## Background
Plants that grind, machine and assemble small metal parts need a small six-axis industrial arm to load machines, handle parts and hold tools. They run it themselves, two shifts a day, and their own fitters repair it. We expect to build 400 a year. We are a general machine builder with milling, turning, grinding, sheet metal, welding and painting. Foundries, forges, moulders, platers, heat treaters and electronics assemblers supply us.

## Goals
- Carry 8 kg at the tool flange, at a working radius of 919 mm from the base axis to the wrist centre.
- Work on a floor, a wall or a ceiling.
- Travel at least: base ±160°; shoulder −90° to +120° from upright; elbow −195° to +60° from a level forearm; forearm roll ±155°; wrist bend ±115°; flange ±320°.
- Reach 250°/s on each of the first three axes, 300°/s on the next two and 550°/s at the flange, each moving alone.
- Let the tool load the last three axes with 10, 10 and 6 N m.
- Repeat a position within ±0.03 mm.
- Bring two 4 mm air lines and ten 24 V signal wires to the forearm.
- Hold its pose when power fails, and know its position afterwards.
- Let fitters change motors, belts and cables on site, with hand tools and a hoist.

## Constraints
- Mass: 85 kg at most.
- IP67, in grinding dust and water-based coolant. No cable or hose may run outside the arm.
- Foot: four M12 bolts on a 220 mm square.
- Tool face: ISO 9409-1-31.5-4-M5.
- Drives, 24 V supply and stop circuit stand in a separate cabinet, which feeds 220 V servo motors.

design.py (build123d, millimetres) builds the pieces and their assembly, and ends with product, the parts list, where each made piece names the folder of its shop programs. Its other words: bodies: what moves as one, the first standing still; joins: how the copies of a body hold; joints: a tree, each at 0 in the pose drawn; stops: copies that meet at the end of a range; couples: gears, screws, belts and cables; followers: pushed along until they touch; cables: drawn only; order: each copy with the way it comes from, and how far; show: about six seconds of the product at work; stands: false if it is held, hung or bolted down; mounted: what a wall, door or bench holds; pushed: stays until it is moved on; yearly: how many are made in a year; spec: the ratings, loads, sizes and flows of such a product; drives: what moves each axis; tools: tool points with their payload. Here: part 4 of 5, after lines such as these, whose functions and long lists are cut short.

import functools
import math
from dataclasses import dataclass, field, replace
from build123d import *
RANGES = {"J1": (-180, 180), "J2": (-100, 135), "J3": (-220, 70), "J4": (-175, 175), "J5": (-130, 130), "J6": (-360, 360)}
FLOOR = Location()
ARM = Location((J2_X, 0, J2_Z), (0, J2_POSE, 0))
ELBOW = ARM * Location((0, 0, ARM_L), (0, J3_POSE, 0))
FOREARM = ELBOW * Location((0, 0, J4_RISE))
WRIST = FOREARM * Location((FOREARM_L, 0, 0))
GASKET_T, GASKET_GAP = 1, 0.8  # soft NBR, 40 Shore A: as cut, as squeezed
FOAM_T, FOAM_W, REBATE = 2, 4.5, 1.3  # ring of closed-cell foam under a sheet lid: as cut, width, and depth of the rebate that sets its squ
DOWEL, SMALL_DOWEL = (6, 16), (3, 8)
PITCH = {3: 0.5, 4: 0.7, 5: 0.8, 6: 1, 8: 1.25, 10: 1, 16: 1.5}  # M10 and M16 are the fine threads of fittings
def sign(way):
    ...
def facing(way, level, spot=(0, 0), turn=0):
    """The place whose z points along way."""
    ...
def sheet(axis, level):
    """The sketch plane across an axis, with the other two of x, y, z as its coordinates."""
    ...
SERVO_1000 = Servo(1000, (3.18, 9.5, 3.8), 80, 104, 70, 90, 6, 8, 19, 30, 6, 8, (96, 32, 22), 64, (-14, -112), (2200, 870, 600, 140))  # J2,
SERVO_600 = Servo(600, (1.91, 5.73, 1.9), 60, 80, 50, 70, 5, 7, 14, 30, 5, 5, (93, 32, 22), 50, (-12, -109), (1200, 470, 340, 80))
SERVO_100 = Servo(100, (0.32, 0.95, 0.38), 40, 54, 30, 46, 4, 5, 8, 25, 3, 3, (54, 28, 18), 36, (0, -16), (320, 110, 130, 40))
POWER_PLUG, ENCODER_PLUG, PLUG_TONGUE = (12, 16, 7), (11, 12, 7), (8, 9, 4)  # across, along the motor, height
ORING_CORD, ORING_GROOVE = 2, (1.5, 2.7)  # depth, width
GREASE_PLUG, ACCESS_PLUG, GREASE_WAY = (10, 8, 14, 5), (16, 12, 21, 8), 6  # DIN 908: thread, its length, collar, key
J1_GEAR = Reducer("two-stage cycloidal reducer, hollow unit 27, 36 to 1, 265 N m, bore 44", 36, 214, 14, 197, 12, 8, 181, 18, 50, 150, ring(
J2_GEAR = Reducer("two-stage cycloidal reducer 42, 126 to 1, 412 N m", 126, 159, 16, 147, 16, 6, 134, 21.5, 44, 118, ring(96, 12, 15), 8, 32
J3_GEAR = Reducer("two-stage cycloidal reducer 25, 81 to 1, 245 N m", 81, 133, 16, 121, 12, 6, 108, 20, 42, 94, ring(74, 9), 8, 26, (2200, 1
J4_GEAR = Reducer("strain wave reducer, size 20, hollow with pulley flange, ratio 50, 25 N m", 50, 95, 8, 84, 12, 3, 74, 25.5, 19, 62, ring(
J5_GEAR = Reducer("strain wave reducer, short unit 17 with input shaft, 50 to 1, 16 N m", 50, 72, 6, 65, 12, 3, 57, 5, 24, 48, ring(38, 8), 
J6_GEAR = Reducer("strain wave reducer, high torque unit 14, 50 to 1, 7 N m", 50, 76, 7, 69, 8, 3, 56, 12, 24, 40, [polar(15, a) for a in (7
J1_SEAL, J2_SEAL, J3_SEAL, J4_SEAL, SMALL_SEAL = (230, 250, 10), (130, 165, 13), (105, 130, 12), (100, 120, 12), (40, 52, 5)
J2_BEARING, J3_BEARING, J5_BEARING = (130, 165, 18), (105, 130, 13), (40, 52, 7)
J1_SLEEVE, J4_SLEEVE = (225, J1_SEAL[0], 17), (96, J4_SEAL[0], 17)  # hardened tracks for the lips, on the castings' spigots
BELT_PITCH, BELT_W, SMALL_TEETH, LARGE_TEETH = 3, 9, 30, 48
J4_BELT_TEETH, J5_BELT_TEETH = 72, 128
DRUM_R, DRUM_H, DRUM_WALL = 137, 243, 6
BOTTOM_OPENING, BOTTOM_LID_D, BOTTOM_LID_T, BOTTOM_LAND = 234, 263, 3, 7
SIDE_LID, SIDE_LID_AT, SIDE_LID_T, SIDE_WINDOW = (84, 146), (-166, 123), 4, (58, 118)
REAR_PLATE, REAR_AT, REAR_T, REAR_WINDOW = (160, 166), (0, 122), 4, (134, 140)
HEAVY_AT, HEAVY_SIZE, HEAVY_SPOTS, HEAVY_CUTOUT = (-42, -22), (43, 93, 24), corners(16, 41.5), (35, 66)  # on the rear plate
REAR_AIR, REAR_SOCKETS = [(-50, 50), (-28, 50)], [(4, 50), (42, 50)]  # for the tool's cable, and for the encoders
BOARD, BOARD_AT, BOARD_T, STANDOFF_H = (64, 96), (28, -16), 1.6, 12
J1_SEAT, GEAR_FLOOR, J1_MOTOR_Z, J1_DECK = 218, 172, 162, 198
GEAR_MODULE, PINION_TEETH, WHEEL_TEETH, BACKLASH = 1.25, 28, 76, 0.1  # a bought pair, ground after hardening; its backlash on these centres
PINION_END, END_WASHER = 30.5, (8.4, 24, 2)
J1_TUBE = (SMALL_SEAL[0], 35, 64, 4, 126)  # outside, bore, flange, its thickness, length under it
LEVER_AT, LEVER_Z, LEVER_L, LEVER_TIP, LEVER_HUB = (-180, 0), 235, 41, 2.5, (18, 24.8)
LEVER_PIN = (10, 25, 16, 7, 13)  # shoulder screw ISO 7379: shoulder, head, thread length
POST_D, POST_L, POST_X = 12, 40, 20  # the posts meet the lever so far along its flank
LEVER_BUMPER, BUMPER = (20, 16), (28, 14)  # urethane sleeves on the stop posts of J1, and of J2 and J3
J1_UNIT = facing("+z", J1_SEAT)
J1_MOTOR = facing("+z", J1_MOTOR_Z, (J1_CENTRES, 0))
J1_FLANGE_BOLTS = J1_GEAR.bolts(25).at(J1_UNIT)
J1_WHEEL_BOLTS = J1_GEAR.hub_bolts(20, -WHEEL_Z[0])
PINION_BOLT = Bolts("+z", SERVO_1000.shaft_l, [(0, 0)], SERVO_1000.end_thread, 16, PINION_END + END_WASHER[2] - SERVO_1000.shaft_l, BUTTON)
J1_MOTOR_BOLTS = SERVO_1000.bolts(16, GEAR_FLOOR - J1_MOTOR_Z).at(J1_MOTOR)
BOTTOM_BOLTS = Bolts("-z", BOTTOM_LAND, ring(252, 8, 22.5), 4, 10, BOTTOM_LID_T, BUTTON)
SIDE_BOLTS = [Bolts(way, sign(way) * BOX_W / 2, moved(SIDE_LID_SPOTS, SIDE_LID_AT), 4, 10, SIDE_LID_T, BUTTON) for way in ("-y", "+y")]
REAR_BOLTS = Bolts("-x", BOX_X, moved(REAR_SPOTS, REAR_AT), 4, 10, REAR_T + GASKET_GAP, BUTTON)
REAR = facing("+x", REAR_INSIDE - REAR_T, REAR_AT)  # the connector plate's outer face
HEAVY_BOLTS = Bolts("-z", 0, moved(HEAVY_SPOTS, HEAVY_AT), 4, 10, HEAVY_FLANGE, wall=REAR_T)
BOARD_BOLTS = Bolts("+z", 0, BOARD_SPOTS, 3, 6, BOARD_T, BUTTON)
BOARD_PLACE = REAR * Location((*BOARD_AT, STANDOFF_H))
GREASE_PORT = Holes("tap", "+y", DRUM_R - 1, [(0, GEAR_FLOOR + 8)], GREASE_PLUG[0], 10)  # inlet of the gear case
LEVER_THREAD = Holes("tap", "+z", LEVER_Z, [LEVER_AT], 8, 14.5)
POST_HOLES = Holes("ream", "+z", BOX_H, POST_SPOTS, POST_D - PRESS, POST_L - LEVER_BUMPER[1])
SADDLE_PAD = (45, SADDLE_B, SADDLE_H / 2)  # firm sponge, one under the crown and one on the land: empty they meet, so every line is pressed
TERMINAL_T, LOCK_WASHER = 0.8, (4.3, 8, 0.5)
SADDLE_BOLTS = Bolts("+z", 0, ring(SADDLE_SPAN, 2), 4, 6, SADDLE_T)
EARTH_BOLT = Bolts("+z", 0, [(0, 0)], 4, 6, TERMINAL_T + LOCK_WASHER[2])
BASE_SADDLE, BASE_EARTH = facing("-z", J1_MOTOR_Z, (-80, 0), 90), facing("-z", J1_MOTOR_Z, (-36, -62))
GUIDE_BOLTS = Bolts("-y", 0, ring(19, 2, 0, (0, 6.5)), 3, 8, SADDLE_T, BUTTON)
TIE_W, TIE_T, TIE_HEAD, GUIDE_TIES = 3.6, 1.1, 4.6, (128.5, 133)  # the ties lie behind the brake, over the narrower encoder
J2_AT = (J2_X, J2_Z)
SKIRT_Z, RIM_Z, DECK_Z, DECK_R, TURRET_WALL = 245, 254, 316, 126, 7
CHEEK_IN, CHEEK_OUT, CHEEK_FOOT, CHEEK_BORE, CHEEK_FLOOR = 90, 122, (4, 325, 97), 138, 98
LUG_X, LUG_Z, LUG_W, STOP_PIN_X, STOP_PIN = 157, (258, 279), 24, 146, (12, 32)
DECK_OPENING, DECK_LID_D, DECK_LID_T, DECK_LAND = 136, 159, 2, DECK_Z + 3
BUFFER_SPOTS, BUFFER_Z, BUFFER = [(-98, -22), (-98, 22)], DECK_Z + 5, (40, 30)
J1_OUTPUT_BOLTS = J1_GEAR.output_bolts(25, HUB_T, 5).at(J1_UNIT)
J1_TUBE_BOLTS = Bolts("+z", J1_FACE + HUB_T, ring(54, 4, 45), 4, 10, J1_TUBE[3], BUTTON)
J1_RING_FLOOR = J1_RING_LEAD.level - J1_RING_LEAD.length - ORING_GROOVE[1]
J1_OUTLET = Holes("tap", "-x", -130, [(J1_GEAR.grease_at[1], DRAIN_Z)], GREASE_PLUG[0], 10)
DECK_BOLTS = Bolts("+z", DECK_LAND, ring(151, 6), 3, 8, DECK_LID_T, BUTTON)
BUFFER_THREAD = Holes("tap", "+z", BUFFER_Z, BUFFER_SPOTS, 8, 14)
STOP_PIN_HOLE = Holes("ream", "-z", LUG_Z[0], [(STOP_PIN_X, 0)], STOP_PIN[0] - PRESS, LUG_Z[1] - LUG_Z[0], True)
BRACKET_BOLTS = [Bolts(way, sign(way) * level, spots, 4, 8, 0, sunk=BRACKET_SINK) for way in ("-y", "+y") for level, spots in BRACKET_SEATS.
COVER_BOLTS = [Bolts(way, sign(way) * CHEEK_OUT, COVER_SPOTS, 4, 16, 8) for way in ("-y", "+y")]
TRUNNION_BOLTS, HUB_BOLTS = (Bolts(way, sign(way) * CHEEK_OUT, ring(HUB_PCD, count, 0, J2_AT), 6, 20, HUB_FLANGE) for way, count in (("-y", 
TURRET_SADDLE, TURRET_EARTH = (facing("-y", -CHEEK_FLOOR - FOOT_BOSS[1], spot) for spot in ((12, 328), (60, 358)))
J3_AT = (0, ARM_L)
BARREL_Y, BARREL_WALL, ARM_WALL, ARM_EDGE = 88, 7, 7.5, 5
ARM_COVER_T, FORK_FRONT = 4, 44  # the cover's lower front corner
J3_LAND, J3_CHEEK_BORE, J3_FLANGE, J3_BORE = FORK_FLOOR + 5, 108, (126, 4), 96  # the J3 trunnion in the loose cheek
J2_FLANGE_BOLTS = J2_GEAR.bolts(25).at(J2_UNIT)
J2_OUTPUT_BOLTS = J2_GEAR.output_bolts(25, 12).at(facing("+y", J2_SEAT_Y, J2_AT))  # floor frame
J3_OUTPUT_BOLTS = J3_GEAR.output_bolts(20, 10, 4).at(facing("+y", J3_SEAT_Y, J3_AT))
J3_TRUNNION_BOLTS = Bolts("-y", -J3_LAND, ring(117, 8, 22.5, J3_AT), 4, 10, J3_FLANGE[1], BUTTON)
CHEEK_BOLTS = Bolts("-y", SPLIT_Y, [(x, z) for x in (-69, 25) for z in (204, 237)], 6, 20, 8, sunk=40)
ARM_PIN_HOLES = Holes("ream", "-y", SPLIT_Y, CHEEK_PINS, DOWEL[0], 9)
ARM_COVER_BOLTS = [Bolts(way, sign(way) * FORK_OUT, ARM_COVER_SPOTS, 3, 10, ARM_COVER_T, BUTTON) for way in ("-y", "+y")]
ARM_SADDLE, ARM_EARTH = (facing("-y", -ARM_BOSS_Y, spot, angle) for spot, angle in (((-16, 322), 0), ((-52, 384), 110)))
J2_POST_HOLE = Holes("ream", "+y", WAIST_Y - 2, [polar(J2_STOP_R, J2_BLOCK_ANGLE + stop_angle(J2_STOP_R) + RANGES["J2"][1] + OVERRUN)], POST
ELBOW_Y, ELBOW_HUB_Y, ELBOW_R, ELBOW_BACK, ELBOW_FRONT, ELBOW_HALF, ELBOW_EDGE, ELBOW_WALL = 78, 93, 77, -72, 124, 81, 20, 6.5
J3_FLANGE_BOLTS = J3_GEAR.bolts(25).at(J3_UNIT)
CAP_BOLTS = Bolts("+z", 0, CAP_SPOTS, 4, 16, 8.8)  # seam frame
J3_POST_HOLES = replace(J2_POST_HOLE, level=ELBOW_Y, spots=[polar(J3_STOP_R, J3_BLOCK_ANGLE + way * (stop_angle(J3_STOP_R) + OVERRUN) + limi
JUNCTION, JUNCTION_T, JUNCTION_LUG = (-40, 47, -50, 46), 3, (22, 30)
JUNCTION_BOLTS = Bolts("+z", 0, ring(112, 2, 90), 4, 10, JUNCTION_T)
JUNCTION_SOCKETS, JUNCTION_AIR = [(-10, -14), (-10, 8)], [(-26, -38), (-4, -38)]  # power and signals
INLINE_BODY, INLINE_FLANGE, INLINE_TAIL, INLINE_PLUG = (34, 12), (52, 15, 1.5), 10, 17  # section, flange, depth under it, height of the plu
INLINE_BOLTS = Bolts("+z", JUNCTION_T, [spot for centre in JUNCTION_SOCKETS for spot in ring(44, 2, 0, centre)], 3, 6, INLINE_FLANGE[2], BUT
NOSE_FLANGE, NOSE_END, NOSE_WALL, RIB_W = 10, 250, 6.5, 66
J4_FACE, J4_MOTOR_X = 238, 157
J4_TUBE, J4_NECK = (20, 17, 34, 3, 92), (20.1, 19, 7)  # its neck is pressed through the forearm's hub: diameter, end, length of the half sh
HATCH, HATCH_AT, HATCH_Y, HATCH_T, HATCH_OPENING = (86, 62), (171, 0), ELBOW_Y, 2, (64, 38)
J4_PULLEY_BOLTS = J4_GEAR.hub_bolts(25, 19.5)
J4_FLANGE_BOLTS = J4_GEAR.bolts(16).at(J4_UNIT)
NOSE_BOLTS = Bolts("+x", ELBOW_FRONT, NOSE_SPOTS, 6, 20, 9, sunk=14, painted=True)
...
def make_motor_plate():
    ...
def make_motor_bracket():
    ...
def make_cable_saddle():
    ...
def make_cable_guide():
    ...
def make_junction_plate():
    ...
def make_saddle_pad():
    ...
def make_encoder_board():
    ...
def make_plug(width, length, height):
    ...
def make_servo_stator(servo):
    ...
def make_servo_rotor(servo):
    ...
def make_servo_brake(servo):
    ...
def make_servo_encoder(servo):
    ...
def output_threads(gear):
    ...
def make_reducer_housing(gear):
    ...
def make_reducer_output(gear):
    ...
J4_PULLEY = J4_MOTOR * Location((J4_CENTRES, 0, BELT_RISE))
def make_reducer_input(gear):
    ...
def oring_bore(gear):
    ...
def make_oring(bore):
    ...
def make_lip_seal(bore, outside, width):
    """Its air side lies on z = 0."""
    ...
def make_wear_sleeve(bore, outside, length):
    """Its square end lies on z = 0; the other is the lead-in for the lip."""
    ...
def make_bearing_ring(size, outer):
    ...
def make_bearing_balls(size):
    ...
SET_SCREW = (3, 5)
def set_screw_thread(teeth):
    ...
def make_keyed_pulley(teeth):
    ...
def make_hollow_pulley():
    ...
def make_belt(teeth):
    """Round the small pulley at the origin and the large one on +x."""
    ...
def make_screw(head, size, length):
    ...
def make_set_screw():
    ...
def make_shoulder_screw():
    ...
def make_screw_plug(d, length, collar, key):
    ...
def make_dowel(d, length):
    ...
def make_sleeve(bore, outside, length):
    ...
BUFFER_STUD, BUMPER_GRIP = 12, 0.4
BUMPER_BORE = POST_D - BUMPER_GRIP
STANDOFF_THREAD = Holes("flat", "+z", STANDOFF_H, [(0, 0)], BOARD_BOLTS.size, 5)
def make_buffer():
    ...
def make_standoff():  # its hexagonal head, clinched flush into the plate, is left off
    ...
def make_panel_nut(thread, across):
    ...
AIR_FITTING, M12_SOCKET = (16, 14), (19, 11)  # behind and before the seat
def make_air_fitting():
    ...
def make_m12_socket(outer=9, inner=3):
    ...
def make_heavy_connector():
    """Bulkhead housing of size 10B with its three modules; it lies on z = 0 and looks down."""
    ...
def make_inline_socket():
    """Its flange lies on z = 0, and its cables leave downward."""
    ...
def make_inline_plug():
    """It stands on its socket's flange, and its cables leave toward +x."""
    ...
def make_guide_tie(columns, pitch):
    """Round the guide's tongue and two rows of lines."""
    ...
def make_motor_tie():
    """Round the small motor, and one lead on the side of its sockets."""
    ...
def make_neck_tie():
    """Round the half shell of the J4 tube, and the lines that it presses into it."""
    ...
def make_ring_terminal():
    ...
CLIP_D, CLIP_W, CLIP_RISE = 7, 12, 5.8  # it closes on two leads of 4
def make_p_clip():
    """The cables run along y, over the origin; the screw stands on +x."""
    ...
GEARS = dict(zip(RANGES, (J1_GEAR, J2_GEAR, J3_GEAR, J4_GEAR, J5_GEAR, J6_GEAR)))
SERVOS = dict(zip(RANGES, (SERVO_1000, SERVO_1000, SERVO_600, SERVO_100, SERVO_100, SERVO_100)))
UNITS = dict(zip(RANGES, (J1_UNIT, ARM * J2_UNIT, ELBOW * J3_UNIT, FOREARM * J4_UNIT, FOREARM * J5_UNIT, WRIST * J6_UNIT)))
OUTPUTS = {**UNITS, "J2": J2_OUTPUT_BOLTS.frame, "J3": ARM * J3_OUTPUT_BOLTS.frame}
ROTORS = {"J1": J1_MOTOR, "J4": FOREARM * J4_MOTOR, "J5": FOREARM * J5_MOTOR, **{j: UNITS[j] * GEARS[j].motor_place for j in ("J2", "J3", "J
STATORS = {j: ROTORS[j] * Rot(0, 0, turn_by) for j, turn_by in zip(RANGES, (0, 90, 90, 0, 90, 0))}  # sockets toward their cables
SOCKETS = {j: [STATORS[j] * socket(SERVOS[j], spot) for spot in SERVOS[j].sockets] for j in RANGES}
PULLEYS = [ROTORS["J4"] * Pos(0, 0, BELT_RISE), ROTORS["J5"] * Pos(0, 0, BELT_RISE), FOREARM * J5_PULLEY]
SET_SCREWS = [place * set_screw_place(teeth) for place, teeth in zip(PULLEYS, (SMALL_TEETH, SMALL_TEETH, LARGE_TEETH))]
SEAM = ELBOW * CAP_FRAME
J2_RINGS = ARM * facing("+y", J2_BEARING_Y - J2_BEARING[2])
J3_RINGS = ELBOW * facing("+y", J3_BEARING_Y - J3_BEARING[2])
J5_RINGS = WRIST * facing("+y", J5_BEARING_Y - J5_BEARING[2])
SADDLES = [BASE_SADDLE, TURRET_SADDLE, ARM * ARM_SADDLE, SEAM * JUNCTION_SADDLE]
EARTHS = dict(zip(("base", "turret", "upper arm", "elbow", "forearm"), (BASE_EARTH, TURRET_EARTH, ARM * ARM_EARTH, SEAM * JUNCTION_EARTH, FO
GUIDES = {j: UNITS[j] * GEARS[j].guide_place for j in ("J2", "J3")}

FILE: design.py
GUIDE_ROWS = {"J2": (7, 5.2), "J3": (6, 4.8)}  # lines side by side, pitch
J4_TUBE_PLACE = FOREARM * facing("+x", J4_FACE)
MOTOR_TIES = [STATORS["J6"] * Pos(0, 0, level) for level in (-29, -72)]
INLINES = [SEAM * Pos(*spot, JUNCTION_T) for spot in JUNCTION_SOCKETS]
CLIP = FOREARM * facing("-y", -J5_BOSS_Y, (CLIP_AT[0], 0), -90)
REAR_FITTINGS = [REAR * facing("-z", 0, spot) for spot in (*REAR_AIR, *REAR_SOCKETS)]
ARM_FITTINGS = [FOREARM * place for place in AIR_PORTS.places() + SOCKET_PORT.places()]
J5_STOP = FOREARM * facing("+y", -J5_BOSS_Y, J5_STOP_AT)
LEVER = facing("+z", LEVER_Z, LEVER_AT)
BUMPERS = [ARM * J2_POST_HOLE.places()[0], *(ELBOW * place for place in J3_POST_HOLES.places())]
GREASE_PLUGS = [GREASE_PORT.places()[0], J1_OUTLET.places()[0], *(GEARS[j].ports(bolts.grip, OUTPUTS[j])[0].places()[0] for j, bolts in (("J2", J2_OUTPUT_BOLTS), ("J3", J3_OUTPUT_BOLTS)))]
ACCESS_PLUGS = [GEARS[j].ports(bolts.grip, OUTPUTS[j])[1].places()[0] for j, bolts in (("J2", J2_OUTPUT_BOLTS), ("J3", J3_OUTPUT_BOLTS))]


def on_land(bolts, thickness=GASKET_T, over=(GASKET_GAP - GASKET_T) / 2):
    """The place of a flat piece that lies so far over the face which these screws go into."""
    outward = sign(bolts.way) == (-1 if bolts.way[-1] == "y" else 1)
    return sheet(bolts.way, bolts.level + sign(bolts.way) * (over + thickness * (not outward)))


def shut(bolts, thickness):
    return on_land(bolts, thickness, 0)


def under_lid(bolts):
    return on_land(bolts, FOAM_T, -(REBATE + FOAM_T) / 2)


def pinned(holes, frame=FLOOR):
    return [frame * place * Pos(0, 0, -holes.depth) for place in holes.places()]


def output_pins(*joints):
    return [pinned(GEARS[j].pin_hole(OUTPUTS[j]))[0] for j in joints]


def guide_ties(joint):
    return [GUIDES[joint] * facing("-y", -level) for level in GUIDE_TIES]


BRACKET_SETS = [f"{side} brackets, {seat}" for side in ("near", "far") for seat in ("skirt", "cheek")]
# Every set of screws: the set, its frame, and the body that it moves with. The earth screws have lock washers; all others go in
# with medium threadlocker, which also seals those of the J1 and J2 motors, the J5 flanges and the heavy connector
SCREWS = {
    "J1 motor": (J1_MOTOR_BOLTS, FLOOR, "base"),
    "J1 pinion": (PINION_BOLT, J1_MOTOR, "J1 motor"),
    "J1 wheel": (J1_WHEEL_BOLTS, J1_UNIT, "J1 input"),
    "J1 flange": (J1_FLANGE_BOLTS, FLOOR, "base"),
    "J1 output": (J1_OUTPUT_BOLTS, FLOOR, "turret"),
    "J1 tube": (J1_TUBE_BOLTS, FLOOR, "turret"),
    "base saddle": (SADDLE_BOLTS, BASE_SADDLE, "base"),
    "heavy connector": (HEAVY_BOLTS, REAR, "base"),
    "board": (BOARD_BOLTS, BOARD_PLACE, "base"),
    "connector plate": (REAR_BOLTS, FLOOR, "base"),
    "near side lid": (SIDE_BOLTS[0], FLOOR, "base"),
    "far side lid": (SIDE_BOLTS[1], FLOOR, "base"),
    "bottom lid": (BOTTOM_BOLTS, FLOOR, "base"),
    "deck lid": (DECK_BOLTS, FLOOR, "turret"),
    **{key: (bolts, FLOOR, "turret") for key, bolts in zip(BRACKET_SETS, BRACKET_BOLTS)},
    "turret saddle": (SADDLE_BOLTS, TURRET_SADDLE, "turret"),
    "J2 adapter": (J2_GEAR.adapter_bolts, UNITS["J2"], "upper arm"),
    "J2 motor": (J2_GEAR.motor_bolts, UNITS["J2"], "upper arm"),
    "J2 input": (J2_GEAR.draw_bolt, UNITS["J2"], "J2 motor"),
    "J2 guide": (GUIDE_BOLTS, GUIDES["J2"], "upper arm"),
    "J2 flange": (J2_FLANGE_BOLTS, ARM, "upper arm"),
    "J2 output": (J2_OUTPUT_BOLTS, FLOOR, "turret"),
    "J2 hub": (HUB_BOLTS, FLOOR, "turret"),
    "J2 trunnion": (TRUNNION_BOLTS, FLOOR, "turret"),
    "near shoulder cover": (COVER_BOLTS[0], FLOOR, "turret"),
    "far shoulder cover": (COVER_BOLTS[1], FLOOR, "turret"),
    "J3 adapter": (J3_GEAR.adapter_bolts, UNITS["J3"], "elbow"),
    "J3 motor": (J3_GEAR.motor_bolts, UNITS["J3"], "elbow"),
    "J3 input": (J3_GEAR.draw_bolt, UNITS["J3"], "J3 motor"),
    "J3 guide": (GUIDE_BOLTS, GUIDES["J3"], "elbow"),
    "J3 flange": (J3_FLANGE_BOLTS, ELBOW, "elbow"),
    "J3 output": (J3_OUTPUT_BOLTS, ARM, "upper arm"),
    "loose cheek": (CHEEK_BOLTS, ARM, "upper arm"),
    "J3 trunnion": (J3_TRUNNION_BOLTS, ARM, "upper arm"),
    "arm saddle": (SADDLE_BOLTS, ARM * ARM_SADDLE, "upper arm"),
    "near arm cover": (ARM_COVER_BOLTS[0], ARM, "upper arm"),
    "far arm cover": (ARM_COVER_BOLTS[1], ARM, "upper arm"),
    "junction sockets": (INLINE_BOLTS, SEAM, "elbow"),
    "junction plate": (JUNCTION_BOLTS, SEAM, "elbow"),
    "elbow saddle": (SADDLE_BOLTS, SADDLES[3], "elbow"),
    "elbow cap": (CAP_BOLTS, SEAM, "elbow"),
    "nose": (NOSE_BOLTS, FOREARM, "elbow"),
    "J4 motor": (PLATE_MOTOR_BOLTS, ROTORS["J4"], "elbow"),
    "J4 bracket": (BRACKET_FOOT_BOLTS, ROTORS["J4"], "elbow"),
    "nose lid": (HATCH_BOLTS, FOREARM, "elbow"),
    "J4 pulley": (J4_PULLEY_BOLTS, UNITS["J4"], "J4 input"),
    "J4 flange": (J4_FLANGE_BOLTS, FOREARM, "elbow"),
    "J4 output": (J4_OUTPUT_BOLTS, FOREARM, "forearm"),
    "crotch lid": (CROTCH_BOLTS, FOREARM, "forearm"),
    "J5 motor": (PLATE_MOTOR_BOLTS, ROTORS["J5"], "forearm"),
    "J5 plate": (J5_PLATE_BOLTS, FOREARM, "forearm"),
    "J5 flange": (J5_FLANGE_BOLTS, FOREARM, "forearm"),
    "J5 output": (J5_OUTPUT_BOLTS, WRIST, "wrist"),
    "J5 trunnion": (J5_TRUNNION_BOLTS, FOREARM, "forearm"),
    "J5 stop": (KEEPER_BOLT, FOREARM, "forearm"),
    "clip": (CLIP_BOLT, FOREARM, "forearm"),
    "near forearm cover": (SIDE_COVER_BOLTS[0], FOREARM, "forearm"),
    "far forearm cover": (SIDE_COVER_BOLTS[1], FOREARM, "forearm"),
    "J6 adapter": (J6_GEAR.adapter_bolts, UNITS["J6"], "wrist"),
    "J6 motor": (J6_GEAR.motor_bolts, UNITS["J6"], "wrist"),
    "J6 input": (J6_GEAR.draw_bolt, UNITS["J6"], "J6 motor"),
    "J6 flange": (J6_FLANGE_BOLTS, WRIST, "wrist"),
    "J6 output": (J6_OUTPUT_BOLTS, WRIST, "flange"),
    **{f"{body} earth": (EARTH_BOLT, place, body) for body, place in EARTHS.items()},
}


def screws(name):
    """Place and shape of every screw of one kind."""
    return [(frame * place, make_screw(bolts.head, bolts.size, bolts.length)) for bolts, frame, _ in SCREWS.values() if bolts.name == name for place in bolts.places()]


if __name__ == "__main__":
    base = make_base()
    side_gasket = make_side_gasket()
    side_lid = make_side_lid()
    bottom_gasket = make_bottom_gasket()
    bottom_lid = make_bottom_lid()
    connector_gasket = make_connector_gasket()
    connector_plate = make_connector_plate()
    heavy_connector = make_heavy_connector()
    rear_air_fitting = make_air_fitting()
    rear_user_socket = make_m12_socket()
    encoder_socket = make_m12_socket(11, 6)
    air_fitting_nut = make_panel_nut(AIR_THREAD, 14)
    socket_nut = make_panel_nut(SOCKET_THREAD, 19)
    earth_terminal = make_ring_terminal()
    lock_washer = make_sleeve(*LOCK_WASHER)
    standoff = make_standoff()
    encoder_board = make_encoder_board()
    stop_lever = make_stop_lever()
    shoulder_screw = make_shoulder_screw()
    stop_post = make_dowel(POST_D, POST_L)
    lever_bumper = make_sleeve(BUMPER_BORE, *LEVER_BUMPER)
    grease_plug = make_screw_plug(*GREASE_PLUG)
    test_plug = make_screw_plug(*GREASE_PLUG)
    access_plug = make_screw_plug(*ACCESS_PLUG)
    j1_pinion = make_j1_pinion()
    end_washer = make_sleeve(*END_WASHER)
    j1_wheel = make_j1_wheel()
    j1_reducer_housing = make_reducer_housing(J1_GEAR)
    j1_reducer_output = make_reducer_output(J1_GEAR)
    j1_reducer_input = make_reducer_input(J1_GEAR)
    j1_o_ring = make_oring(oring_bore(J1_GEAR))
    j1_seal = make_lip_seal(*J1_SEAL)
    small_seal = make_lip_seal(*SMALL_SEAL)
    j1_cable_tube = make_j1_cable_tube()
    tube_o_ring = make_oring(J1_TUBE[0] - 1)
    j1_wear_sleeve = make_wear_sleeve(*J1_SLEEVE)
    turret = make_turret()
    stop_pin = make_dowel(*STOP_PIN)
    deck_gasket = make_deck_gasket()
    deck_lid = make_deck_lid()
    buffer = make_buffer()
    shoulder_gasket = make_shoulder_gasket()
    near_shoulder_cover = make_near_shoulder_cover()
    far_shoulder_cover = make_far_shoulder_cover()
    j2_hub = make_j2_hub()
    j2_trunnion = make_j2_trunnion()
    j2_reducer_housing = make_reducer_housing(J2_GEAR)
    j2_reducer_output = make_reducer_output(J2_GEAR)
    j2_reducer_input = make_reducer_input(J2_GEAR)
    j2_o_ring = make_oring(oring_bore(J2_GEAR))
    j2_adapter = make_j2_adapter()
    cable_guide = make_cable_guide()
    j2_tie = make_guide_tie(*GUIDE_ROWS["J2"])
    j2_bearing_outer_ring = make_bearing_ring(J2_BEARING, True)
    j2_bearing_inner_ring = make_bearing_ring(J2_BEARING, False)
    j2_bearing_balls = make_bearing_balls(J2_BEARING)
    j2_seal = make_lip_seal(*J2_SEAL)
    upper_arm = make_upper_arm()
    loose_cheek = make_loose_cheek()
    arm_gasket = make_arm_gasket()
    arm_cover = make_arm_cover()
    j3_reducer_housing = make_reducer_housing(J3_GEAR)
    j3_reducer_output = make_reducer_output(J3_GEAR)
    j3_reducer_input = make_reducer_input(J3_GEAR)
    j3_o_ring = make_oring(oring_bore(J3_GEAR))
    j3_adapter = make_j3_adapter()
    j3_trunnion = make_j3_trunnion()
    j3_tie = make_guide_tie(*GUIDE_ROWS["J3"])
    j3_bearing_outer_ring = make_bearing_ring(J3_BEARING, True)
    j3_bearing_inner_ring = make_bearing_ring(J3_BEARING, False)
    j3_bearing_balls = make_bearing_balls(J3_BEARING)
    j3_seal = make_lip_seal(*J3_SEAL)
    elbow = make_elbow()
    junction_plate = make_junction_plate()
    power_junction_socket = make_inline_socket()
    signal_junction_socket = make_inline_socket()
    power_junction_plug = make_inline_plug()
    signal_junction_plug = make_inline_plug()
    junction_air_fitting = make_air_fitting()
    cap_gasket = make_cap_gasket()
    elbow_cap = make_elbow_cap()
    nose = make_nose()
    nose_gasket = make_nose_gasket()
    nose_lid = make_nose_lid()
    motor_bracket = make_motor_bracket()
    j4_reducer_housing = make_reducer_housing(J4_GEAR)
    j4_reducer_output = make_reducer_output(J4_GEAR)
    j4_reducer_input = make_reducer_input(J4_GEAR)
    j4_o_ring = make_oring(oring_bore(J4_GEAR))
    j4_seal = make_lip_seal(*J4_SEAL)
    j4_cable_tube = make_j4_cable_tube()
    j4_tie = make_neck_tie()
    j4_wear_sleeve = make_wear_sleeve(*J4_SLEEVE)
    j4_pulley = make_hollow_pulley()
    j4_belt = make_belt(J4_BELT_TEETH)
    forearm = make_forearm()
    forearm_gasket = make_forearm_gasket()
    forearm_cover = make_forearm_cover()
    crotch_gasket = make_crotch_gasket()
    crotch_lid = make_crotch_lid()
    forearm_air_fitting = make_air_fitting()
    forearm_user_socket = make_m12_socket()
    p_clip = make_p_clip()
    j5_stop_post = make_dowel(*J5_POST)
    j5_bumper = make_sleeve(J5_POST[0] - BUMPER_GRIP, *J5_BUMPER)
    keeper_washer = make_sleeve(*J5_KEEPER)
    j5_reducer_housing = make_reducer_housing(J5_GEAR)
    j5_reducer_output = make_reducer_output(J5_GEAR)
    j5_reducer_input = make_reducer_input(J5_GEAR)
    j5_o_ring = make_oring(oring_bore(J5_GEAR))
    j5_bearing_outer_ring = make_bearing_ring(J5_BEARING, True)
    j5_bearing_inner_ring = make_bearing_ring(J5_BEARING, False)
    j5_bearing_balls = make_bearing_balls(J5_BEARING)
    j5_pulley = make_keyed_pulley(LARGE_TEETH)
    j5_belt = make_belt(J5_BELT_TEETH)
    j5_trunnion = make_j5_trunnion()
    wrist = make_wrist()
    j6_reducer_housing = make_reducer_housing(J6_GEAR)
    j6_reducer_output = make_reducer_output(J6_GEAR)
    j6_reducer_input = make_reducer_input(J6_GEAR)
    j6_o_ring = make_oring(oring_bore(J6_GEAR))
    j6_adapter = make_j6_adapter()
    j6_tie = make_motor_tie()
    wrist_nose = make_wrist_nose()
    tool_flange = make_tool_flange()
    stator_1000 = make_servo_stator(SERVO_1000)
    rotor_1000 = make_servo_rotor(SERVO_1000)
    brake_1000 = make_servo_brake(SERVO_1000)
    encoder_1000 = make_servo_encoder(SERVO_1000)
    stator_600 = make_servo_stator(SERVO_600)
    rotor_600 = make_servo_rotor(SERVO_600)
    brake_600 = make_servo_brake(SERVO_600)
    encoder_600 = make_servo_encoder(SERVO_600)
    stator_100 = make_servo_stator(SERVO_100)
    rotor_100 = make_servo_rotor(SERVO_100)
    brake_100 = make_servo_brake(SERVO_100)
    encoder_100 = make_servo_encoder(SERVO_100)
    power_plug = make_plug(*POWER_PLUG)
    encoder_plug = make_plug(*ENCODER_PLUG)
    motor_plate = make_motor_plate()
    motor_pulley = make_keyed_pulley(SMALL_TEETH)
    set_screw = make_set_screw()
    cable_saddle = make_cable_saddle()
    saddle_pad = make_saddle_pad()
    dowel = make_dowel(*DOWEL)
    small_dowel = make_dowel(*SMALL_DOWEL)
    bumper = make_sleeve(BUMPER_BORE, *BUMPER)

    assembly = Compound(children=[
        FLOOR * base,  # Base-1
        *[under_lid(bolts) * side_gasket for bolts in SIDE_BOLTS],  # Side gasket
        *[shut(bolts, SIDE_LID_T) * side_lid for bolts in SIDE_BOLTS],  # Side lid
        under_lid(BOTTOM_BOLTS) * bottom_gasket,  # Bottom gasket-1
        shut(BOTTOM_BOLTS, BOTTOM_LID_T) * bottom_lid,  # Bottom lid-1
        on_land(REAR_BOLTS) * connector_gasket,  # Connector gasket-1
        REAR * connector_plate,  # Connector plate-1
        REAR * Pos(*HEAVY_AT) * heavy_connector,  # Heavy connector-1
        *[place * rear_air_fitting for place in REAR_FITTINGS[:2]],  # Rear air fitting
        REAR_FITTINGS[2] * rear_user_socket,  # Rear user socket-1
        REAR_FITTINGS[3] * encoder_socket,  # Encoder socket-1
        *[place * air_fitting_nut for place in [REAR * Pos(*spot, REAR_T) for spot in REAR_AIR] + [SEAM * facing("-z", 0, spot) for spot in JUNCTION_AIR]],  # Air fitting nut
        *[REAR * Pos(*spot, REAR_T) * socket_nut for spot in REAR_SOCKETS],  # Socket nut
        *[place * earth_terminal for place in EARTHS.values()],  # Earth terminal
        *[place * Pos(0, 0, TERMINAL_T) * lock_washer for place in EARTHS.values()],  # Lock washer
        *[REAR * Pos(*spot) * standoff for spot in STANDOFF_HOLES.spots],  # Standoff
        BOARD_PLACE * encoder_board,  # Encoder board-1
        LEVER * stop_lever,  # Stop lever-1
        LEVER * shoulder_screw,  # Shoulder screw-1
        *[place * stop_post for place in pinned(POST_HOLES) + pinned(J2_POST_HOLE, ARM) + pinned(J3_POST_HOLES, ELBOW)],  # Stop post
        *[place * lever_bumper for place in POST_HOLES.places()],  # Lever bumper
        *[place * grease_plug for place in GREASE_PLUGS],  # Grease plug
        *[place * access_plug for place in ACCESS_PLUGS],  # Access plug
        J1_MOTOR * j1_pinion,  # J1 pinion-1
        J1_MOTOR * Pos(0, 0, PINION_END) * end_washer,  # End washer-1
        J1_UNIT * j1_wheel,  # J1 wheel-1
        UNITS["J1"] * j1_reducer_housing,  # J1 reducer housing-1
        OUTPUTS["J1"] * j1_reducer_output,  # J1 reducer output-1
        UNITS["J1"] * j1_reducer_input,  # J1 reducer input-1
        UNITS["J1"] * Pos(0, 0, J1_GEAR.ring_z) * j1_o_ring,  # J1 O-ring-1
        facing("-z", DRUM_H) * j1_seal,  # J1 seal-1
        facing("+z", GEAR_FLOOR - SMALL_SEAL[2]) * small_seal,  # Small seal-1
        facing("+z", J1_TUBE_BOLTS.level) * j1_cable_tube,  # J1 cable tube-1
        facing("+z", J1_RING_FLOOR + ORING_GROOVE[1] / 2) * tube_o_ring,  # Tube O-ring-1
        facing("-z", SKIRT_Z) * j1_wear_sleeve,  # J1 wear sleeve-1
        FLOOR * turret,  # Turret-1

        pinned(STOP_PIN_HOLE)[0] * stop_pin,  # Stop pin-1
        under_lid(DECK_BOLTS) * deck_gasket,  # Deck gasket-1
        shut(DECK_BOLTS, DECK_LID_T) * deck_lid,  # Deck lid-1
        *[place * buffer for place in BUFFER_THREAD.places()],  # Buffer
        *[on_land(bolts) * shoulder_gasket for bolts in COVER_BOLTS],  # Shoulder gasket
        FLOOR * near_shoulder_cover,  # Near shoulder cover-1
        FLOOR * far_shoulder_cover,  # Far shoulder cover-1
        facing("+y", CHEEK_OUT, J2_AT) * j2_hub,  # J2 hub-1
        facing("-y", -CHEEK_OUT, J2_AT) * j2_trunnion,  # J2 trunnion-1
        UNITS["J2"] * j2_reducer_housing,  # J2 reducer housing-1
        OUTPUTS["J2"] * j2_reducer_output,  # J2 reducer output-1
        UNITS["J2"] * j2_reducer_input,  # J2 reducer input-1
        UNITS["J2"] * Pos(0, 0, J2_GEAR.ring_z) * j2_o_ring,  # J2 O-ring-1
        UNITS["J2"] * j2_adapter,  # J2 adapter-1
        *[place * cable_guide for place in GUIDES.values()],  # Cable guide
        *[place * j2_tie for place in guide_ties("J2")],  # J2 tie
        J2_RINGS * j2_bearing_outer_ring,  # J2 bearing outer ring-1
        J2_RINGS * j2_bearing_inner_ring,  # J2 bearing inner ring-1
        J2_RINGS * j2_bearing_balls,  # J2 bearing balls-1
        ARM * facing("+y", -BARREL_Y) * j2_seal,  # J2 seal-1
        ARM * upper_arm,  # Upper arm-1
        ARM * loose_cheek,  # Loose cheek-1
        *[ARM * under_lid(bolts) * arm_gasket for bolts in ARM_COVER_BOLTS],  # Arm gasket
        *[ARM * shut(bolts, ARM_COVER_T) * arm_cover for bolts in ARM_COVER_BOLTS],  # Arm cover
        UNITS["J3"] * j3_reducer_housing,  # J3 reducer housing-1
        OUTPUTS["J3"] * j3_reducer_output,  # J3 reducer output-1
        UNITS["J3"] * j3_reducer_input,  # J3 reducer input-1
        UNITS["J3"] * Pos(0, 0, J3_GEAR.ring_z) * j3_o_ring,  # J3 O-ring-1
        UNITS["J3"] * j3_adapter,  # J3 adapter-1
        *[place * j3_tie for place in guide_ties("J3")],  # J3 tie
        ARM * facing("-y", -J3_LAND, J3_AT) * j3_trunnion,  # J3 trunnion-1
        J3_RINGS * j3_bearing_outer_ring,  # J3 bearing outer ring-1
        J3_RINGS * j3_bearing_inner_ring,  # J3 bearing inner ring-1
        J3_RINGS * j3_bearing_balls,  # J3 bearing balls-1
        ELBOW * facing("+y", -ELBOW_HUB_Y) * j3_seal,  # J3 seal-1
        ELBOW * elbow,  # Elbow-1
        SEAM * junction_plate,  # Junction plate-1
        INLINES[0] * power_junction_socket,  # Power junction socket-1
        INLINES[1] * signal_junction_socket,  # Signal junction socket-1
        INLINES[0] * Pos(0, 0, INLINE_FLANGE[2]) * power_junction_plug,  # Power junction plug-1
        INLINES[1] * Pos(0, 0, INLINE_FLANGE[2]) * signal_junction_plug,  # Signal junction plug-1
        *[SEAM * Pos(*spot, JUNCTION_T) * junction_air_fitting for spot in JUNCTION_AIR],  # Junction air fitting
        SEAM * on_land(CAP_BOLTS) * cap_gasket,  # Cap gasket-1
        SEAM * elbow_cap,  # Elbow cap-1
        FOREARM * nose,  # Nose-1
        FOREARM * under_lid(HATCH_BOLTS) * nose_gasket,  # Nose gasket-1
        FOREARM * shut(HATCH_BOLTS, HATCH_T) * nose_lid,  # Nose lid-1
        ROTORS["J4"] * motor_bracket,  # Motor bracket-1
        UNITS["J4"] * j4_reducer_housing,  # J4 reducer housing-1
        OUTPUTS["J4"] * j4_reducer_output,  # J4 reducer output-1
        UNITS["J4"] * j4_reducer_input,  # J4 reducer input-1
        UNITS["J4"] * Pos(0, 0, J4_GEAR.ring_z) * j4_o_ring,  # J4 O-ring-1
        FOREARM * facing("-x", NOSE_END) * j4_seal,  # J4 seal-1
        J4_TUBE_PLACE * j4_cable_tube,  # J4 cable tube-1
        J4_TUBE_PLACE * Pos(0, 0, J4_NECK[1] - (J4_NECK[2] + TIE_W) / 2) * j4_tie,  # J4 tie-1
        FOREARM * facing("-x", FOREARM_BACK) * j4_wear_sleeve,  # J4 wear sleeve-1
        FOREARM * J4_PULLEY * j4_pulley,  # J4 pulley-1
        PULLEYS[0] * j4_belt,  # J4 belt-1
        FOREARM * forearm,  # Forearm-1
        *[FOREARM * on_land(bolts) * forearm_gasket for bolts in SIDE_COVER_BOLTS],  # Forearm gasket
        *[FOREARM * Rot(angle, 0, 0) * forearm_cover for angle in (0, 180)],  # Forearm cover
        FOREARM * under_lid(CROTCH_BOLTS) * crotch_gasket,  # Crotch gasket-1
        FOREARM * shut(CROTCH_BOLTS, CROTCH_LID_T) * crotch_lid,  # Crotch lid-1
        *[place * forearm_air_fitting for place in ARM_FITTINGS[:2]],  # Forearm air fitting
        ARM_FITTINGS[2] * forearm_user_socket,  # Forearm user socket-1
        FOREARM * TEST_PORT.places()[0] * test_plug,  # Test plug-1
        CLIP * p_clip,  # P-clip-1
        J5_STOP * j5_stop_post,  # J5 stop post-1
        J5_STOP * Pos(0, 0, J5_STOP_HOLE.depth) * j5_bumper,  # J5 bumper-1
        FOREARM * facing("-y", -J5_BOSS_Y, KEEPER_BOLT.spots[0]) * keeper_washer,  # Keeper washer-1
        UNITS["J5"] * j5_reducer_housing,  # J5 reducer housing-1
        OUTPUTS["J5"] * j5_reducer_output,  # J5 reducer output-1
        UNITS["J5"] * j5_reducer_input,  # J5 reducer input-1
        UNITS["J5"] * Pos(0, 0, J5_GEAR.ring_z) * j5_o_ring,  # J5 O-ring-1
        J5_RINGS * j5_bearing_outer_ring,  # J5 bearing outer ring-1
        J5_RINGS * j5_bearing_inner_ring,  # J5 bearing inner ring-1
        J5_RINGS * j5_bearing_balls,  # J5 bearing balls-1
        PULLEYS[2] * j5_pulley,  # J5 pulley-1
        PULLEYS[1] * j5_belt,  # J5 belt-1
        FOREARM * facing("-y", -SEAT_Y, J5_AT) * j5_trunnion,  # J5 trunnion-1
        WRIST * facing("+y", -WRIST_Y) * small_seal,  # Small seal-2
        WRIST * wrist,  # Wrist-1
        UNITS["J6"] * j6_reducer_housing,  # J6 reducer housing-1
        OUTPUTS["J6"] * j6_reducer_output,  # J6 reducer output-1
        UNITS["J6"] * j6_reducer_input,  # J6 reducer input-1
        UNITS["J6"] * Pos(0, 0, J6_GEAR.ring_z) * j6_o_ring,  # J6 O-ring-1
        UNITS["J6"] * j6_adapter,  # J6 adapter-1
        *[place * j6_tie for place in MOTOR_TIES],  # J6 tie
        UNITS["J6"] * wrist_nose,  # Wrist nose-1
        UNITS["J6"] * facing("-z", NOSE_TOP) * small_seal,  # Small seal-3
        UNITS["J6"] * tool_flange,  # Tool flange-1
        *[STATORS[j] * stator_1000 for j in RANGES if SERVOS[j] is SERVO_1000],  # 1000 W stator
        *[ROTORS[j] * rotor_1000 for j in RANGES if SERVOS[j] is SERVO_1000],  # 1000 W rotor
        *[STATORS[j] * brake_1000 for j in RANGES if SERVOS[j] is SERVO_1000],  # 1000 W brake
        *[STATORS[j] * encoder_1000 for j in RANGES if SERVOS[j] is SERVO_1000],  # 1000 W encoder
        *[STATORS[j] * stator_600 for j in RANGES if SERVOS[j] is SERVO_600],  # 600 W stator
        *[ROTORS[j] * rotor_600 for j in RANGES if SERVOS[j] is SERVO_600],  # 600 W rotor
        *[STATORS[j] * brake_600 for j in RANGES if SERVOS[j] is SERVO_600],  # 600 W brake
        *[STATORS[j] * encoder_600 for j in RANGES if SERVOS[j] is SERVO_600],  # 600 W encoder
        *[STATORS[j] * stator_100 for j in RANGES if SERVOS[j] is SERVO_100],  # 100 W stator
        *[ROTORS[j] * rotor_100 for j in RANGES if SERVOS[j] is SERVO_100],  # 100 W rotor
        *[STATORS[j] * brake_100 for j in RANGES if SERVOS[j] is SERVO_100],  # 100 W brake
        *[STATORS[j] * encoder_100 for j in RANGES if SERVOS[j] is SERVO_100],  # 100 W encoder
        *[SOCKETS[j][0] * power_plug for j in RANGES],  # Power plug
        *[SOCKETS[j][1] * encoder_plug for j in RANGES],  # Encoder plug
        ROTORS["J5"] * motor_plate,  # Motor plate-1
        *[place * motor_pulley for place in PULLEYS[:2]],  # Motor pulley
        *[place * set_screw for place in SET_SCREWS],  # Set screw
        *[place * cable_saddle for place in SADDLES],  # Cable saddle
        *[place * Pos(0, 0, level) * saddle_pad for level in (SADDLE_PAD[2], 0) for place in SADDLES],  # Saddle pad
        *[place * dowel for place in pinned(ARM_PIN_HOLES, ARM) + pinned(ELBOW_PIN_HOLES, FOREARM) + output_pins("J1", "J2", "J3")],  # Dowel
        *[place * small_dowel for place in output_pins("J4", "J5", "J6")],  # Small dowel
        *[place * bumper for place in BUMPERS],  # Bumper
        *[place * shape for place, shape in screws("Screw M3x10")],  # Screw M3x10
        *[place * shape for place, shape in screws("Screw M3x12")],  # Screw M3x12
        *[place * shape for place, shape in screws("Screw M3x16")],  # Screw M3x16
        *[place * shape for place, shape in screws("Screw M3x20")],  # Screw M3x20
        *[place * shape for place, shape in screws("Screw M3x25")],  # Screw M3x25
        *[place * shape for place, shape in screws("Screw M3x30")],  # Screw M3x30
        *[place * shape for place, shape in screws("Screw M4x6")],  # Screw M4x6
        *[place * shape for place, shape in screws("Screw M4x8")],  # Screw M4x8
        *[place * shape for place, shape in screws("Screw M4x10")],  # Screw M4x10
        *[place * shape for place, shape in screws("Screw M4x12")],  # Screw M4x12
        *[place * shape for place, shape in screws("Screw M4x14")],  # Screw M4x14
        *[place * shape for place, shape in screws("Screw M4x16")],  # Screw M4x16
        *[place * shape for place, shape in screws("Screw M5x10")],  # Screw M5x10
        *[place * shape for place, shape in screws("Screw M5x12")],  # Screw M5x12
        *[place * shape for place, shape in screws("Screw M5x16")],  # Screw M5x16
        *[place * shape for place, shape in screws("Screw M5x20")],  # Screw M5x20
        *[place * shape for place, shape in screws("Screw M6x16")],  # Screw M6x16
        *[place * shape for place, shape in screws("Painted screw M6x20")],  # Painted screw M6x20
        *[place * shape for place, shape in screws("Screw M6x20")],  # Screw M6x20
        *[place * shape for place, shape in screws("Screw M6x25")],  # Screw M6x25
        *[place * shape for place, shape in screws("Screw M8x20")],  # Screw M8x20
        *[place * shape for place, shape in screws("Screw M8x25")],  # Screw M8x25
        *[place * shape for place, shape in screws("Button screw M3x6")],  # Button screw M3x6
        *[place * shape for place, shape in screws("Button screw M3x8")],  # Button screw M3x8
        *[place * shape for place, shape in screws("Button screw M3x10")],  # Button screw M3x10
        *[place * shape for place, shape in screws("Button screw M4x10")],  # Button screw M4x10
        *[place * shape for place, shape in screws("Button screw M8x16")],  # Button screw M8x16
    ])


# ================================================================ the product
def numbers(vector):
    return [round(value, 4) for value in vector]


def axis_of(place, way=1):
    return numbers(Plane(place).z_dir * way)


def copies(name, *which):
    """Copies by their numbers; the first if none is given."""
    return [f"{name}-{k}" for k in which or (1,)]


def ones(*names):
    return [f"{name}-1" for name in names]


def screw_copies(key):
    keys, name = list(SCREWS), SCREWS[key][0].name
    before = sum(len(SCREWS[k][0].spots) for k in keys[:keys.index(key)] if SCREWS[k][0].name == name)
    return copies(name, *range(before + 1, before + 1 + len(SCREWS[key][0].spots)))


def motor(joint, part):
    servo = SERVOS[joint]
    return f"{servo.watts} W {part}-{[j for j in RANGES if SERVOS[j] is servo].index(joint) + 1}"


def plugs(joint):
    return [f"{kind} plug-{joint[1]}" for kind in ("Power", "Encoder")]


def drive_case(joint):
    """What of a joint's drive does not turn."""
    return [*(motor(joint, part) for part in ("stator", "brake", "encoder")), *plugs(joint), *ones(f"{joint} reducer housing", f"{joint} O-ring")]


# ---------------------------------------------------------------- pieces
ORANGE, BLACK = "#f47b20 paint", "#1c1c1e paint"
CAST = "aluminium A356"  # the foundry heat treats it to T6 before machining
BAR, SHEET, STEEL_SHEET, NBR = "aluminium 6061-T6", "aluminium 5052-H32", "galvanised steel DX51D", "rubber NBR"
MADE = {
    "Base": (CAST, BLACK), "Side lid": (SHEET, BLACK), "Connector plate": ("mild steel S235", BLACK), "Bottom lid": (SHEET, BLACK), "Stop lever": ("steel C45", ORANGE),
    "Motor bracket": ("mild steel S235", "zinc steel"), "Nose lid": (SHEET, ORANGE), "J1 cable tube": ("steel C45", "blackened steel"),
    "Cable saddle": (STEEL_SHEET, "zinc steel"), "Cable guide": (STEEL_SHEET, "zinc steel"), "Encoder board": ("FR4", "green plastic"),
    "Turret": (CAST, ORANGE), "Deck lid": (SHEET, ORANGE), "Near shoulder cover": (CAST, ORANGE), "Far shoulder cover": (CAST, ORANGE),
    "J2 hub": (BAR, "aluminium"), "J2 trunnion": (BAR, "aluminium"), "J2 adapter": (BAR, "aluminium"),
    "Upper arm": (CAST, ORANGE), "Loose cheek": (CAST, ORANGE), "Arm cover": (SHEET, ORANGE), "J3 adapter": (BAR, "aluminium"), "J3 trunnion": (BAR, "aluminium"), "Junction plate": ("mild steel S235", "zinc steel"),
    "Elbow": (CAST, ORANGE), "Elbow cap": (CAST, ORANGE), "Nose": (CAST, ORANGE), "Motor plate": ("mild steel S235", "zinc steel"), "J4 cable tube": ("acetal (POM)", "white plastic"),
    "Forearm": (CAST, ORANGE), "Forearm cover": (CAST, ORANGE), "Crotch lid": (SHEET, ORANGE), "J5 trunnion": ("steel C45", "blackened steel"),
    "Wrist": (CAST, ORANGE), "J6 adapter": (BAR, "aluminium"), "Wrist nose": (BAR, "black anodised"), "Tool flange": ("alloy steel 42CrMo4", "blackened steel"),
    **{f"{name} gasket": (NBR, "black rubber") for name in ("Connector", "Shoulder", "Cap", "Forearm")},
    **{f"{name} gasket": ("foam", "black rubber") for name in ("Side", "Bottom", "Deck", "Arm", "Crotch", "Nose")},  # closed-cell EPDM, self-adhesive
}


def bought(title, material, finish, grams, threads=()):
    return {"bought": title, "material": material, "finish": finish, "grams": grams, **({"threads": list(threads)} if threads else {})}


def tapped(*sets):
    return [{"male": False, "d": holes.d, "pitch": PITCH[holes.d], "from": numbers(place.position), "to": numbers((place * Pos(0, 0, -holes.depth)).position)} for holes in sets for place in holes.places()]


def thread(d, start, end, male=True):
    return [{"male": male, "d": d, "pitch": PITCH[d], "from": [0, 0, start], "to": [0, 0, end]}]


def servo_pieces(servo):
    parts = (("stator", "aluminium", "black paint"), ("rotor", "steel", "ground steel"), ("brake", "steel", "dark grey paint"), ("encoder", "PBT", "#b02020 plastic"))
    return {f"{servo.watts} W {part}": bought(servo.title, material, finish, grams, tapped(servo.shaft_thread) if part == "rotor" else ()) for (part, material, finish), grams in zip(parts, servo.grams)}


def reducer_pieces(joint):
    gear = GEARS[joint]
    threads = tapped(gear.adapter_bolts.threads) if gear.motor else (), tapped(output_threads(gear)), tapped(gear.hub_bolts(0, 0).threads) if gear.hub else ()
    parts = zip(("housing", "output", "input"), ("blackened steel", "ground steel", "ground steel"), gear.grams, threads)
    return {**{f"{joint} reducer {part}": bought(gear.title, "alloy steel", finish, grams, holes) for part, finish, grams, holes in parts}, f"{joint} O-ring": {"bought": f"ORING {oring_bore(gear):g}x{ORING_CORD}"}}


def bearing_pieces(joint, size, grams):
    title = "thin section bearing {} x {} x {}, radial, clearance C3".format(*size)
    return {f"{joint} bearing {part}": bought(title, "bearing steel", "ground steel", round(grams * share)) for part, share in (("outer ring", 0.47), ("inner ring", 0.41), ("balls", 0.12))}


def seal_piece(size, grams):
    return bought("rotary shaft seal {} x {} x {}, type A, nbr".format(*size), "rubber", "black rubber", grams)


def belt_piece(teeth):
    return {**bought(f"timing belt round-tooth 3 mm, {BELT_W} wide, endless, {teeth * BELT_PITCH} long, {teeth} teeth", "rubber", "black rubber", round(0.06 * teeth, 1)), "flexible": True}


def pulley_piece(teeth, bore, grams, threads=()):
    return bought(f"timing pulley HTD 3M, {teeth} teeth, {BELT_W} mm belt, {bore}", "aluminium 6061", "aluminium", grams, threads)


PIN_TITLE = "hardened dowel pin {} m6 x {}, steel, ISO 8734"
BUMPER_TITLE = "urethane bumper sleeve {} x {}, for a {} mm pin, 95 Shore A"
GEAR_TITLE = "ground spur gear, module {}, {} teeth, case hardened 60 HRC, flanks ground to ISO 1328 grade 5, {}"
AIR_TITLE = "bulkhead push-in pneumatic fitting M10 x 1, 4 mm tube, 10 bar"
SOCKET_TITLE = "M12 panel socket with raised body, 12 pins, M16 x 1.5, 30 V, 1.5 A, IP67"
pieces = {
    **{name: {"folder": name.lower().replace(" ", "_"), "material": material, "finish": finish} for name, (material, finish) in MADE.items()},
    **servo_pieces(SERVO_1000), **servo_pieces(SERVO_600), **servo_pieces(SERVO_100),
    **{name: piece for joint in RANGES for name, piece in reducer_pieces(joint).items()},
    **bearing_pieces("J2", J2_BEARING, 780), **bearing_pieces("J3", J3_BEARING, 320), **bearing_pieces("J5", J5_BEARING, 32),
    "J1 seal": seal_piece(J1_SEAL, 150), "J2 seal": seal_piece(J2_SEAL, 170), "J3 seal": seal_piece(J3_SEAL, 105), "J4 seal": seal_piece(J4_SEAL, 91), "Small seal": seal_piece(SMALL_SEAL, 9),
    **{f"{j} wear sleeve": bought("shaft wear sleeve for a lip seal {} x {} x {}, hardened and plunge ground".format(*size), "hardened steel, 58 HRC", "ground steel", grams) for j, size, grams in (("J1", J1_SLEEVE, 210), ("J4", J4_SLEEVE, 74))},
    "Tube O-ring": {"bought": f"ORING {J1_TUBE[0] - 1}x{ORING_CORD}"},
    **{f"{j} tie": {**bought(f"cable tie {TIE_W} x 200, heat-stabilised nylon, 180 N", "PA66", "black plastic", grams), "flexible": True} for j, grams in (("J2", 0.5), ("J3", 0.45), ("J4", 0.35), ("J6", 0.7))},
    **{f"{kind} junction {part}": bought(f"latching panel connector, {part}, {rating}", "PA66", "black plastic", 9) for kind, rating in (("Power", "20 poles, 250 V, 5 A"), ("Signal", "36 poles, screened, 30 V, 2 A")) for part in ("socket", "plug")},
    "Power plug": bought("keyed servo power and brake plug, 6 poles, 250 V, 15 A peak", "PA66", "black plastic", 6),
    "Encoder plug": bought("keyed encoder plug, 6 poles and screen, 30 V, 1 A", "PA66", "black plastic", 4),
    "J1 pinion": bought(GEAR_TITLE.format(GEAR_MODULE, PINION_TEETH, f"bore {SERVO_1000.shaft} H7, keyway"), "case-hardening steel 16MnCr5", "ground steel", 130),
    "J1 wheel": bought(GEAR_TITLE.format(GEAR_MODULE, WHEEL_TEETH, "centre gear for the hollow unit, six bolt holes"), "case-hardening steel 16MnCr5", "ground steel", 650),
    "J4 belt": belt_piece(J4_BELT_TEETH), "J5 belt": belt_piece(J5_BELT_TEETH),
    "Motor pulley": pulley_piece(SMALL_TEETH, "bore 8, keyway", 24, tapped(set_screw_thread(SMALL_TEETH))),
    "J5 pulley": pulley_piece(LARGE_TEETH, "no hub, bore 8, keyway", 51, tapped(set_screw_thread(LARGE_TEETH))),
    "J4 pulley": pulley_piece(LARGE_TEETH, "bore 21, six bolt holes", 58),
    "Set screw": {"bought": "ISO4026 M{}x{}".format(*SET_SCREW)},
    "End washer": bought("large washer ISO 7093 M8, 24 x 2", "steel", "zinc steel", 6),
    "Dowel": {"bought": "ISO2338 {}x{}".format(*DOWEL)},
    "Small dowel": {"bought": "ISO2338 {}x{}".format(*SMALL_DOWEL)},
    "Stop pin": bought(PIN_TITLE.format(*STOP_PIN), "hardened steel, 60 HRC", ORANGE, 28),
    "Stop post": bought(PIN_TITLE.format(POST_D, POST_L), "hardened steel, 60 HRC", "blackened steel", 35),
    "J5 stop post": bought(PIN_TITLE.format(*J5_POST), "hardened steel, 60 HRC", "blackened steel", 15),
    "J5 bumper": bought(BUMPER_TITLE.format(*J5_BUMPER, J5_POST[0]), "urethane rubber", "black rubber", 3),
    "Keeper washer": bought("large washer ISO 7093 M5, 15 x 1.2", "steel", "zinc steel", 1.5),
    "Shoulder screw": bought("shoulder screw 10 x 25, M8, ISO 7379, 12.9", "alloy steel 12.9", ORANGE, 30, thread(LEVER_THREAD.d, 0, -LEVER_PIN[4])),
    **{name: bought(f"screw plug DIN908 M{d}x{PITCH[d]} with sealing ring, steel, hexagon socket {key}", "steel", finish, grams, thread(d, 0, -length))
       for name, (d, length, _, key), finish, grams in (("Grease plug", GREASE_PLUG, "zinc steel", 7), ("Test plug", GREASE_PLUG, ORANGE, 7), ("Access plug", ACCESS_PLUG, "zinc steel", 23))},
    "Bumper": bought(BUMPER_TITLE.format(*BUMPER, POST_D), "urethane rubber", "#d9701e rubber", 8.5),
    "Lever bumper": bought(BUMPER_TITLE.format(*LEVER_BUMPER, POST_D), "urethane rubber", "black rubber", 4),
    "Buffer": bought("urethane stop buffer {} x {}, M8 stud, 90 Shore A".format(*BUFFER), "urethane rubber", "black rubber", 65, thread(BUFFER_THREAD.d, 0, -BUFFER_STUD)),
    "Heavy connector": bought("heavy-duty modular connector, bulkhead housing 10B, 8 poles of 16 A, 24 of 10 A and earth, 250 V, IP67", "die-cast aluminium", BLACK, 190),
    "Encoder socket": bought("screened M12 panel socket with raised body, 17 pins, M16 x 1.5, 30 V, 1.5 A, IP67", "brass", "nickel", 22, thread(SOCKET_THREAD, 0, 4 - M12_SOCKET[0])),
    "Junction air fitting": bought(AIR_TITLE, "brass", "nickel", 14, thread(AIR_THREAD, 0, -AIR_FITTING[0])),
    "Rear air fitting": bought(AIR_TITLE, "brass", "nickel", 14, thread(AIR_THREAD, 0, -AIR_FITTING[0])),
    "Forearm air fitting": bought(AIR_TITLE, "brass", ORANGE, 14, thread(AIR_THREAD, 0, -AIR_FITTING[0])),
    "Rear user socket": bought(SOCKET_TITLE, "brass", "nickel", 22, thread(SOCKET_THREAD, 0, 4 - M12_SOCKET[0])),
    "Forearm user socket": bought(SOCKET_TITLE, "brass", ORANGE, 22, thread(SOCKET_THREAD, 0, 4 - M12_SOCKET[0])),
    "Air fitting nut": bought("panel nut M10 x 1", "brass", "nickel", 2, thread(AIR_THREAD, 0, 3, False)),
    "Socket nut": bought("panel nut M16 x 1.5", "brass", "nickel", 3, thread(SOCKET_THREAD, 0, 3, False)),

    "Standoff": bought(f"blind self-clinching standoff M3, {STANDOFF_H} long, zinc-plated steel", "zinc steel", "zinc steel", 1.11, tapped(STANDOFF_THREAD)),
    "Earth terminal": bought("ring terminal M4, for one or two wires of 1.5 mm2", "copper", "tin", 1),
    "Lock washer": bought("toothed lock washer DIN 6797 A, M4, 8 x 0.5", "spring steel", "zinc steel", 0.14),
    "P-clip": bought(f"cushioned steel cable clamp {CLIP_D} mm, M4", "zinc steel", "zinc steel", 5),
    "Saddle pad": bought("self-adhesive pad of firm EPDM sponge {} x {} x {:g}".format(*SADDLE_PAD), "foam", "black rubber", 1),
    **{bolts.name: {"bought": f"{bolts.head} M{bolts.size}x{bolts.length:g}", "finish": ORANGE if bolts.painted else "blackened steel"} for bolts, _, _ in SCREWS.values()},
}

# ---------------------------------------------------------------- bodies, joints and drives
JUNCTION_HALVES = {part: [f"{kind} junction {part}" for kind in ("Power", "Signal")] for part in ("socket", "plug")}
bodies = {
    "base": ones("Base"),
    "stop lever": ones("Stop lever"),
    "turret": ones("Turret", "J1 reducer output", "J1 cable tube", "Tube O-ring", "J1 wear sleeve", "Stop pin", "Deck gasket", "Deck lid", "J2 reducer output", "J2 hub", "J2 trunnion", "J2 bearing inner ring", "Access plug")
    + ones("Near shoulder cover", "Far shoulder cover") + copies("Shoulder gasket", 1, 2) + copies("Cable saddle", 2) + copies("Saddle pad", 2, 6) + copies("Buffer", 1, 2) + copies("Grease plug", 2, 3) + copies("Dowel", 5, 6),
    # A bearing's balls and cage are listed with its outer ring, and a belt with the link that carries its pulleys
    "upper arm": ones("Upper arm", "Loose cheek", "J2 adapter", "Cable guide", "J2 bearing outer ring", "J2 bearing balls", "J2 seal", "Bumper", "J3 reducer output", "J3 trunnion", "J3 bearing inner ring")
    + drive_case("J2") + copies("Dowel", 1, 2, 7) + copies("Arm cover", 1, 2) + copies("Arm gasket", 1, 2) + copies("Cable saddle", 3) + copies("Saddle pad", 3, 7) + copies("Stop post", 3)
    + copies("J2 tie", 1, 2) + copies("Grease plug", 4) + copies("Access plug", 2),
    "elbow": ones("Elbow", "Elbow cap", "Cap gasket", "Nose", "Nose gasket", "Nose lid", "J3 adapter", "J3 bearing outer ring", "J3 bearing balls", "J3 seal", "Motor bracket", "J4 belt", "J4 seal", "Junction plate", *JUNCTION_HALVES["socket"], *JUNCTION_HALVES["plug"])
    + drive_case("J3") + drive_case("J4") + copies("Dowel", 3, 4) + copies("Stop post", 4, 5) + copies("Bumper", 2, 3)
    + copies("Cable guide", 2) + copies("J3 tie", 1, 2) + copies("Junction air fitting", 1, 2) + copies("Air fitting nut", 3, 4) + copies("Cable saddle", 4) + copies("Saddle pad", 4, 8),
    "forearm": ones("Forearm", "J4 reducer output", "J4 cable tube", "J4 tie", "J4 wear sleeve", "Small dowel", "Crotch gasket", "Crotch lid", "J5 belt", "J5 trunnion", "J5 bearing inner ring", "P-clip", "Forearm user socket", "Test plug")
    + drive_case("J5") + ones("Motor plate", "J5 stop post", "J5 bumper", "Keeper washer") + copies("Forearm cover", 1, 2) + copies("Forearm gasket", 1, 2) + copies("Forearm air fitting", 1, 2),
    "wrist": ones("Wrist", "J5 reducer output", "J5 bearing outer ring", "J5 bearing balls", "J6 adapter", "Wrist nose") + drive_case("J6") + copies("Small seal", 2, 3) + copies("Small dowel", 2) + copies("J6 tie", 1, 2),
    "flange": ones("Tool flange", "J6 reducer output") + copies("Small dowel", 3),
    "J1 input": ones("J1 reducer input", "J1 wheel"),
    "J1 motor": [motor("J1", "rotor"), *ones("J1 pinion", "End washer")],
    "J2 motor": [motor("J2", "rotor"), *ones("J2 reducer input")],
    "J3 motor": [motor("J3", "rotor"), *ones("J3 reducer input")],
    "J4 input": ones("J4 reducer input", "J4 pulley"),
    "J4 motor": [motor("J4", "rotor"), *ones("Motor pulley", "Set screw")],
    "J5 input": ones("J5 reducer input", "J5 pulley") + copies("Set screw", 3),
    "J5 motor": [motor("J5", "rotor"), *copies("Motor pulley", 2), *copies("Set screw", 2)],
    "J6 motor": [motor("J6", "rotor"), *ones("J6 reducer input")],
}
for key, (_, _, body) in SCREWS.items():
    bodies[body] += screw_copies(key)
for number, body in enumerate(EARTHS, 1):
    bodies[body] += copies("Earth terminal", number) + copies("Lock washer", number)

LINKS = ["base", "turret", "upper arm", "elbow", "forearm", "wrist", "flange"]
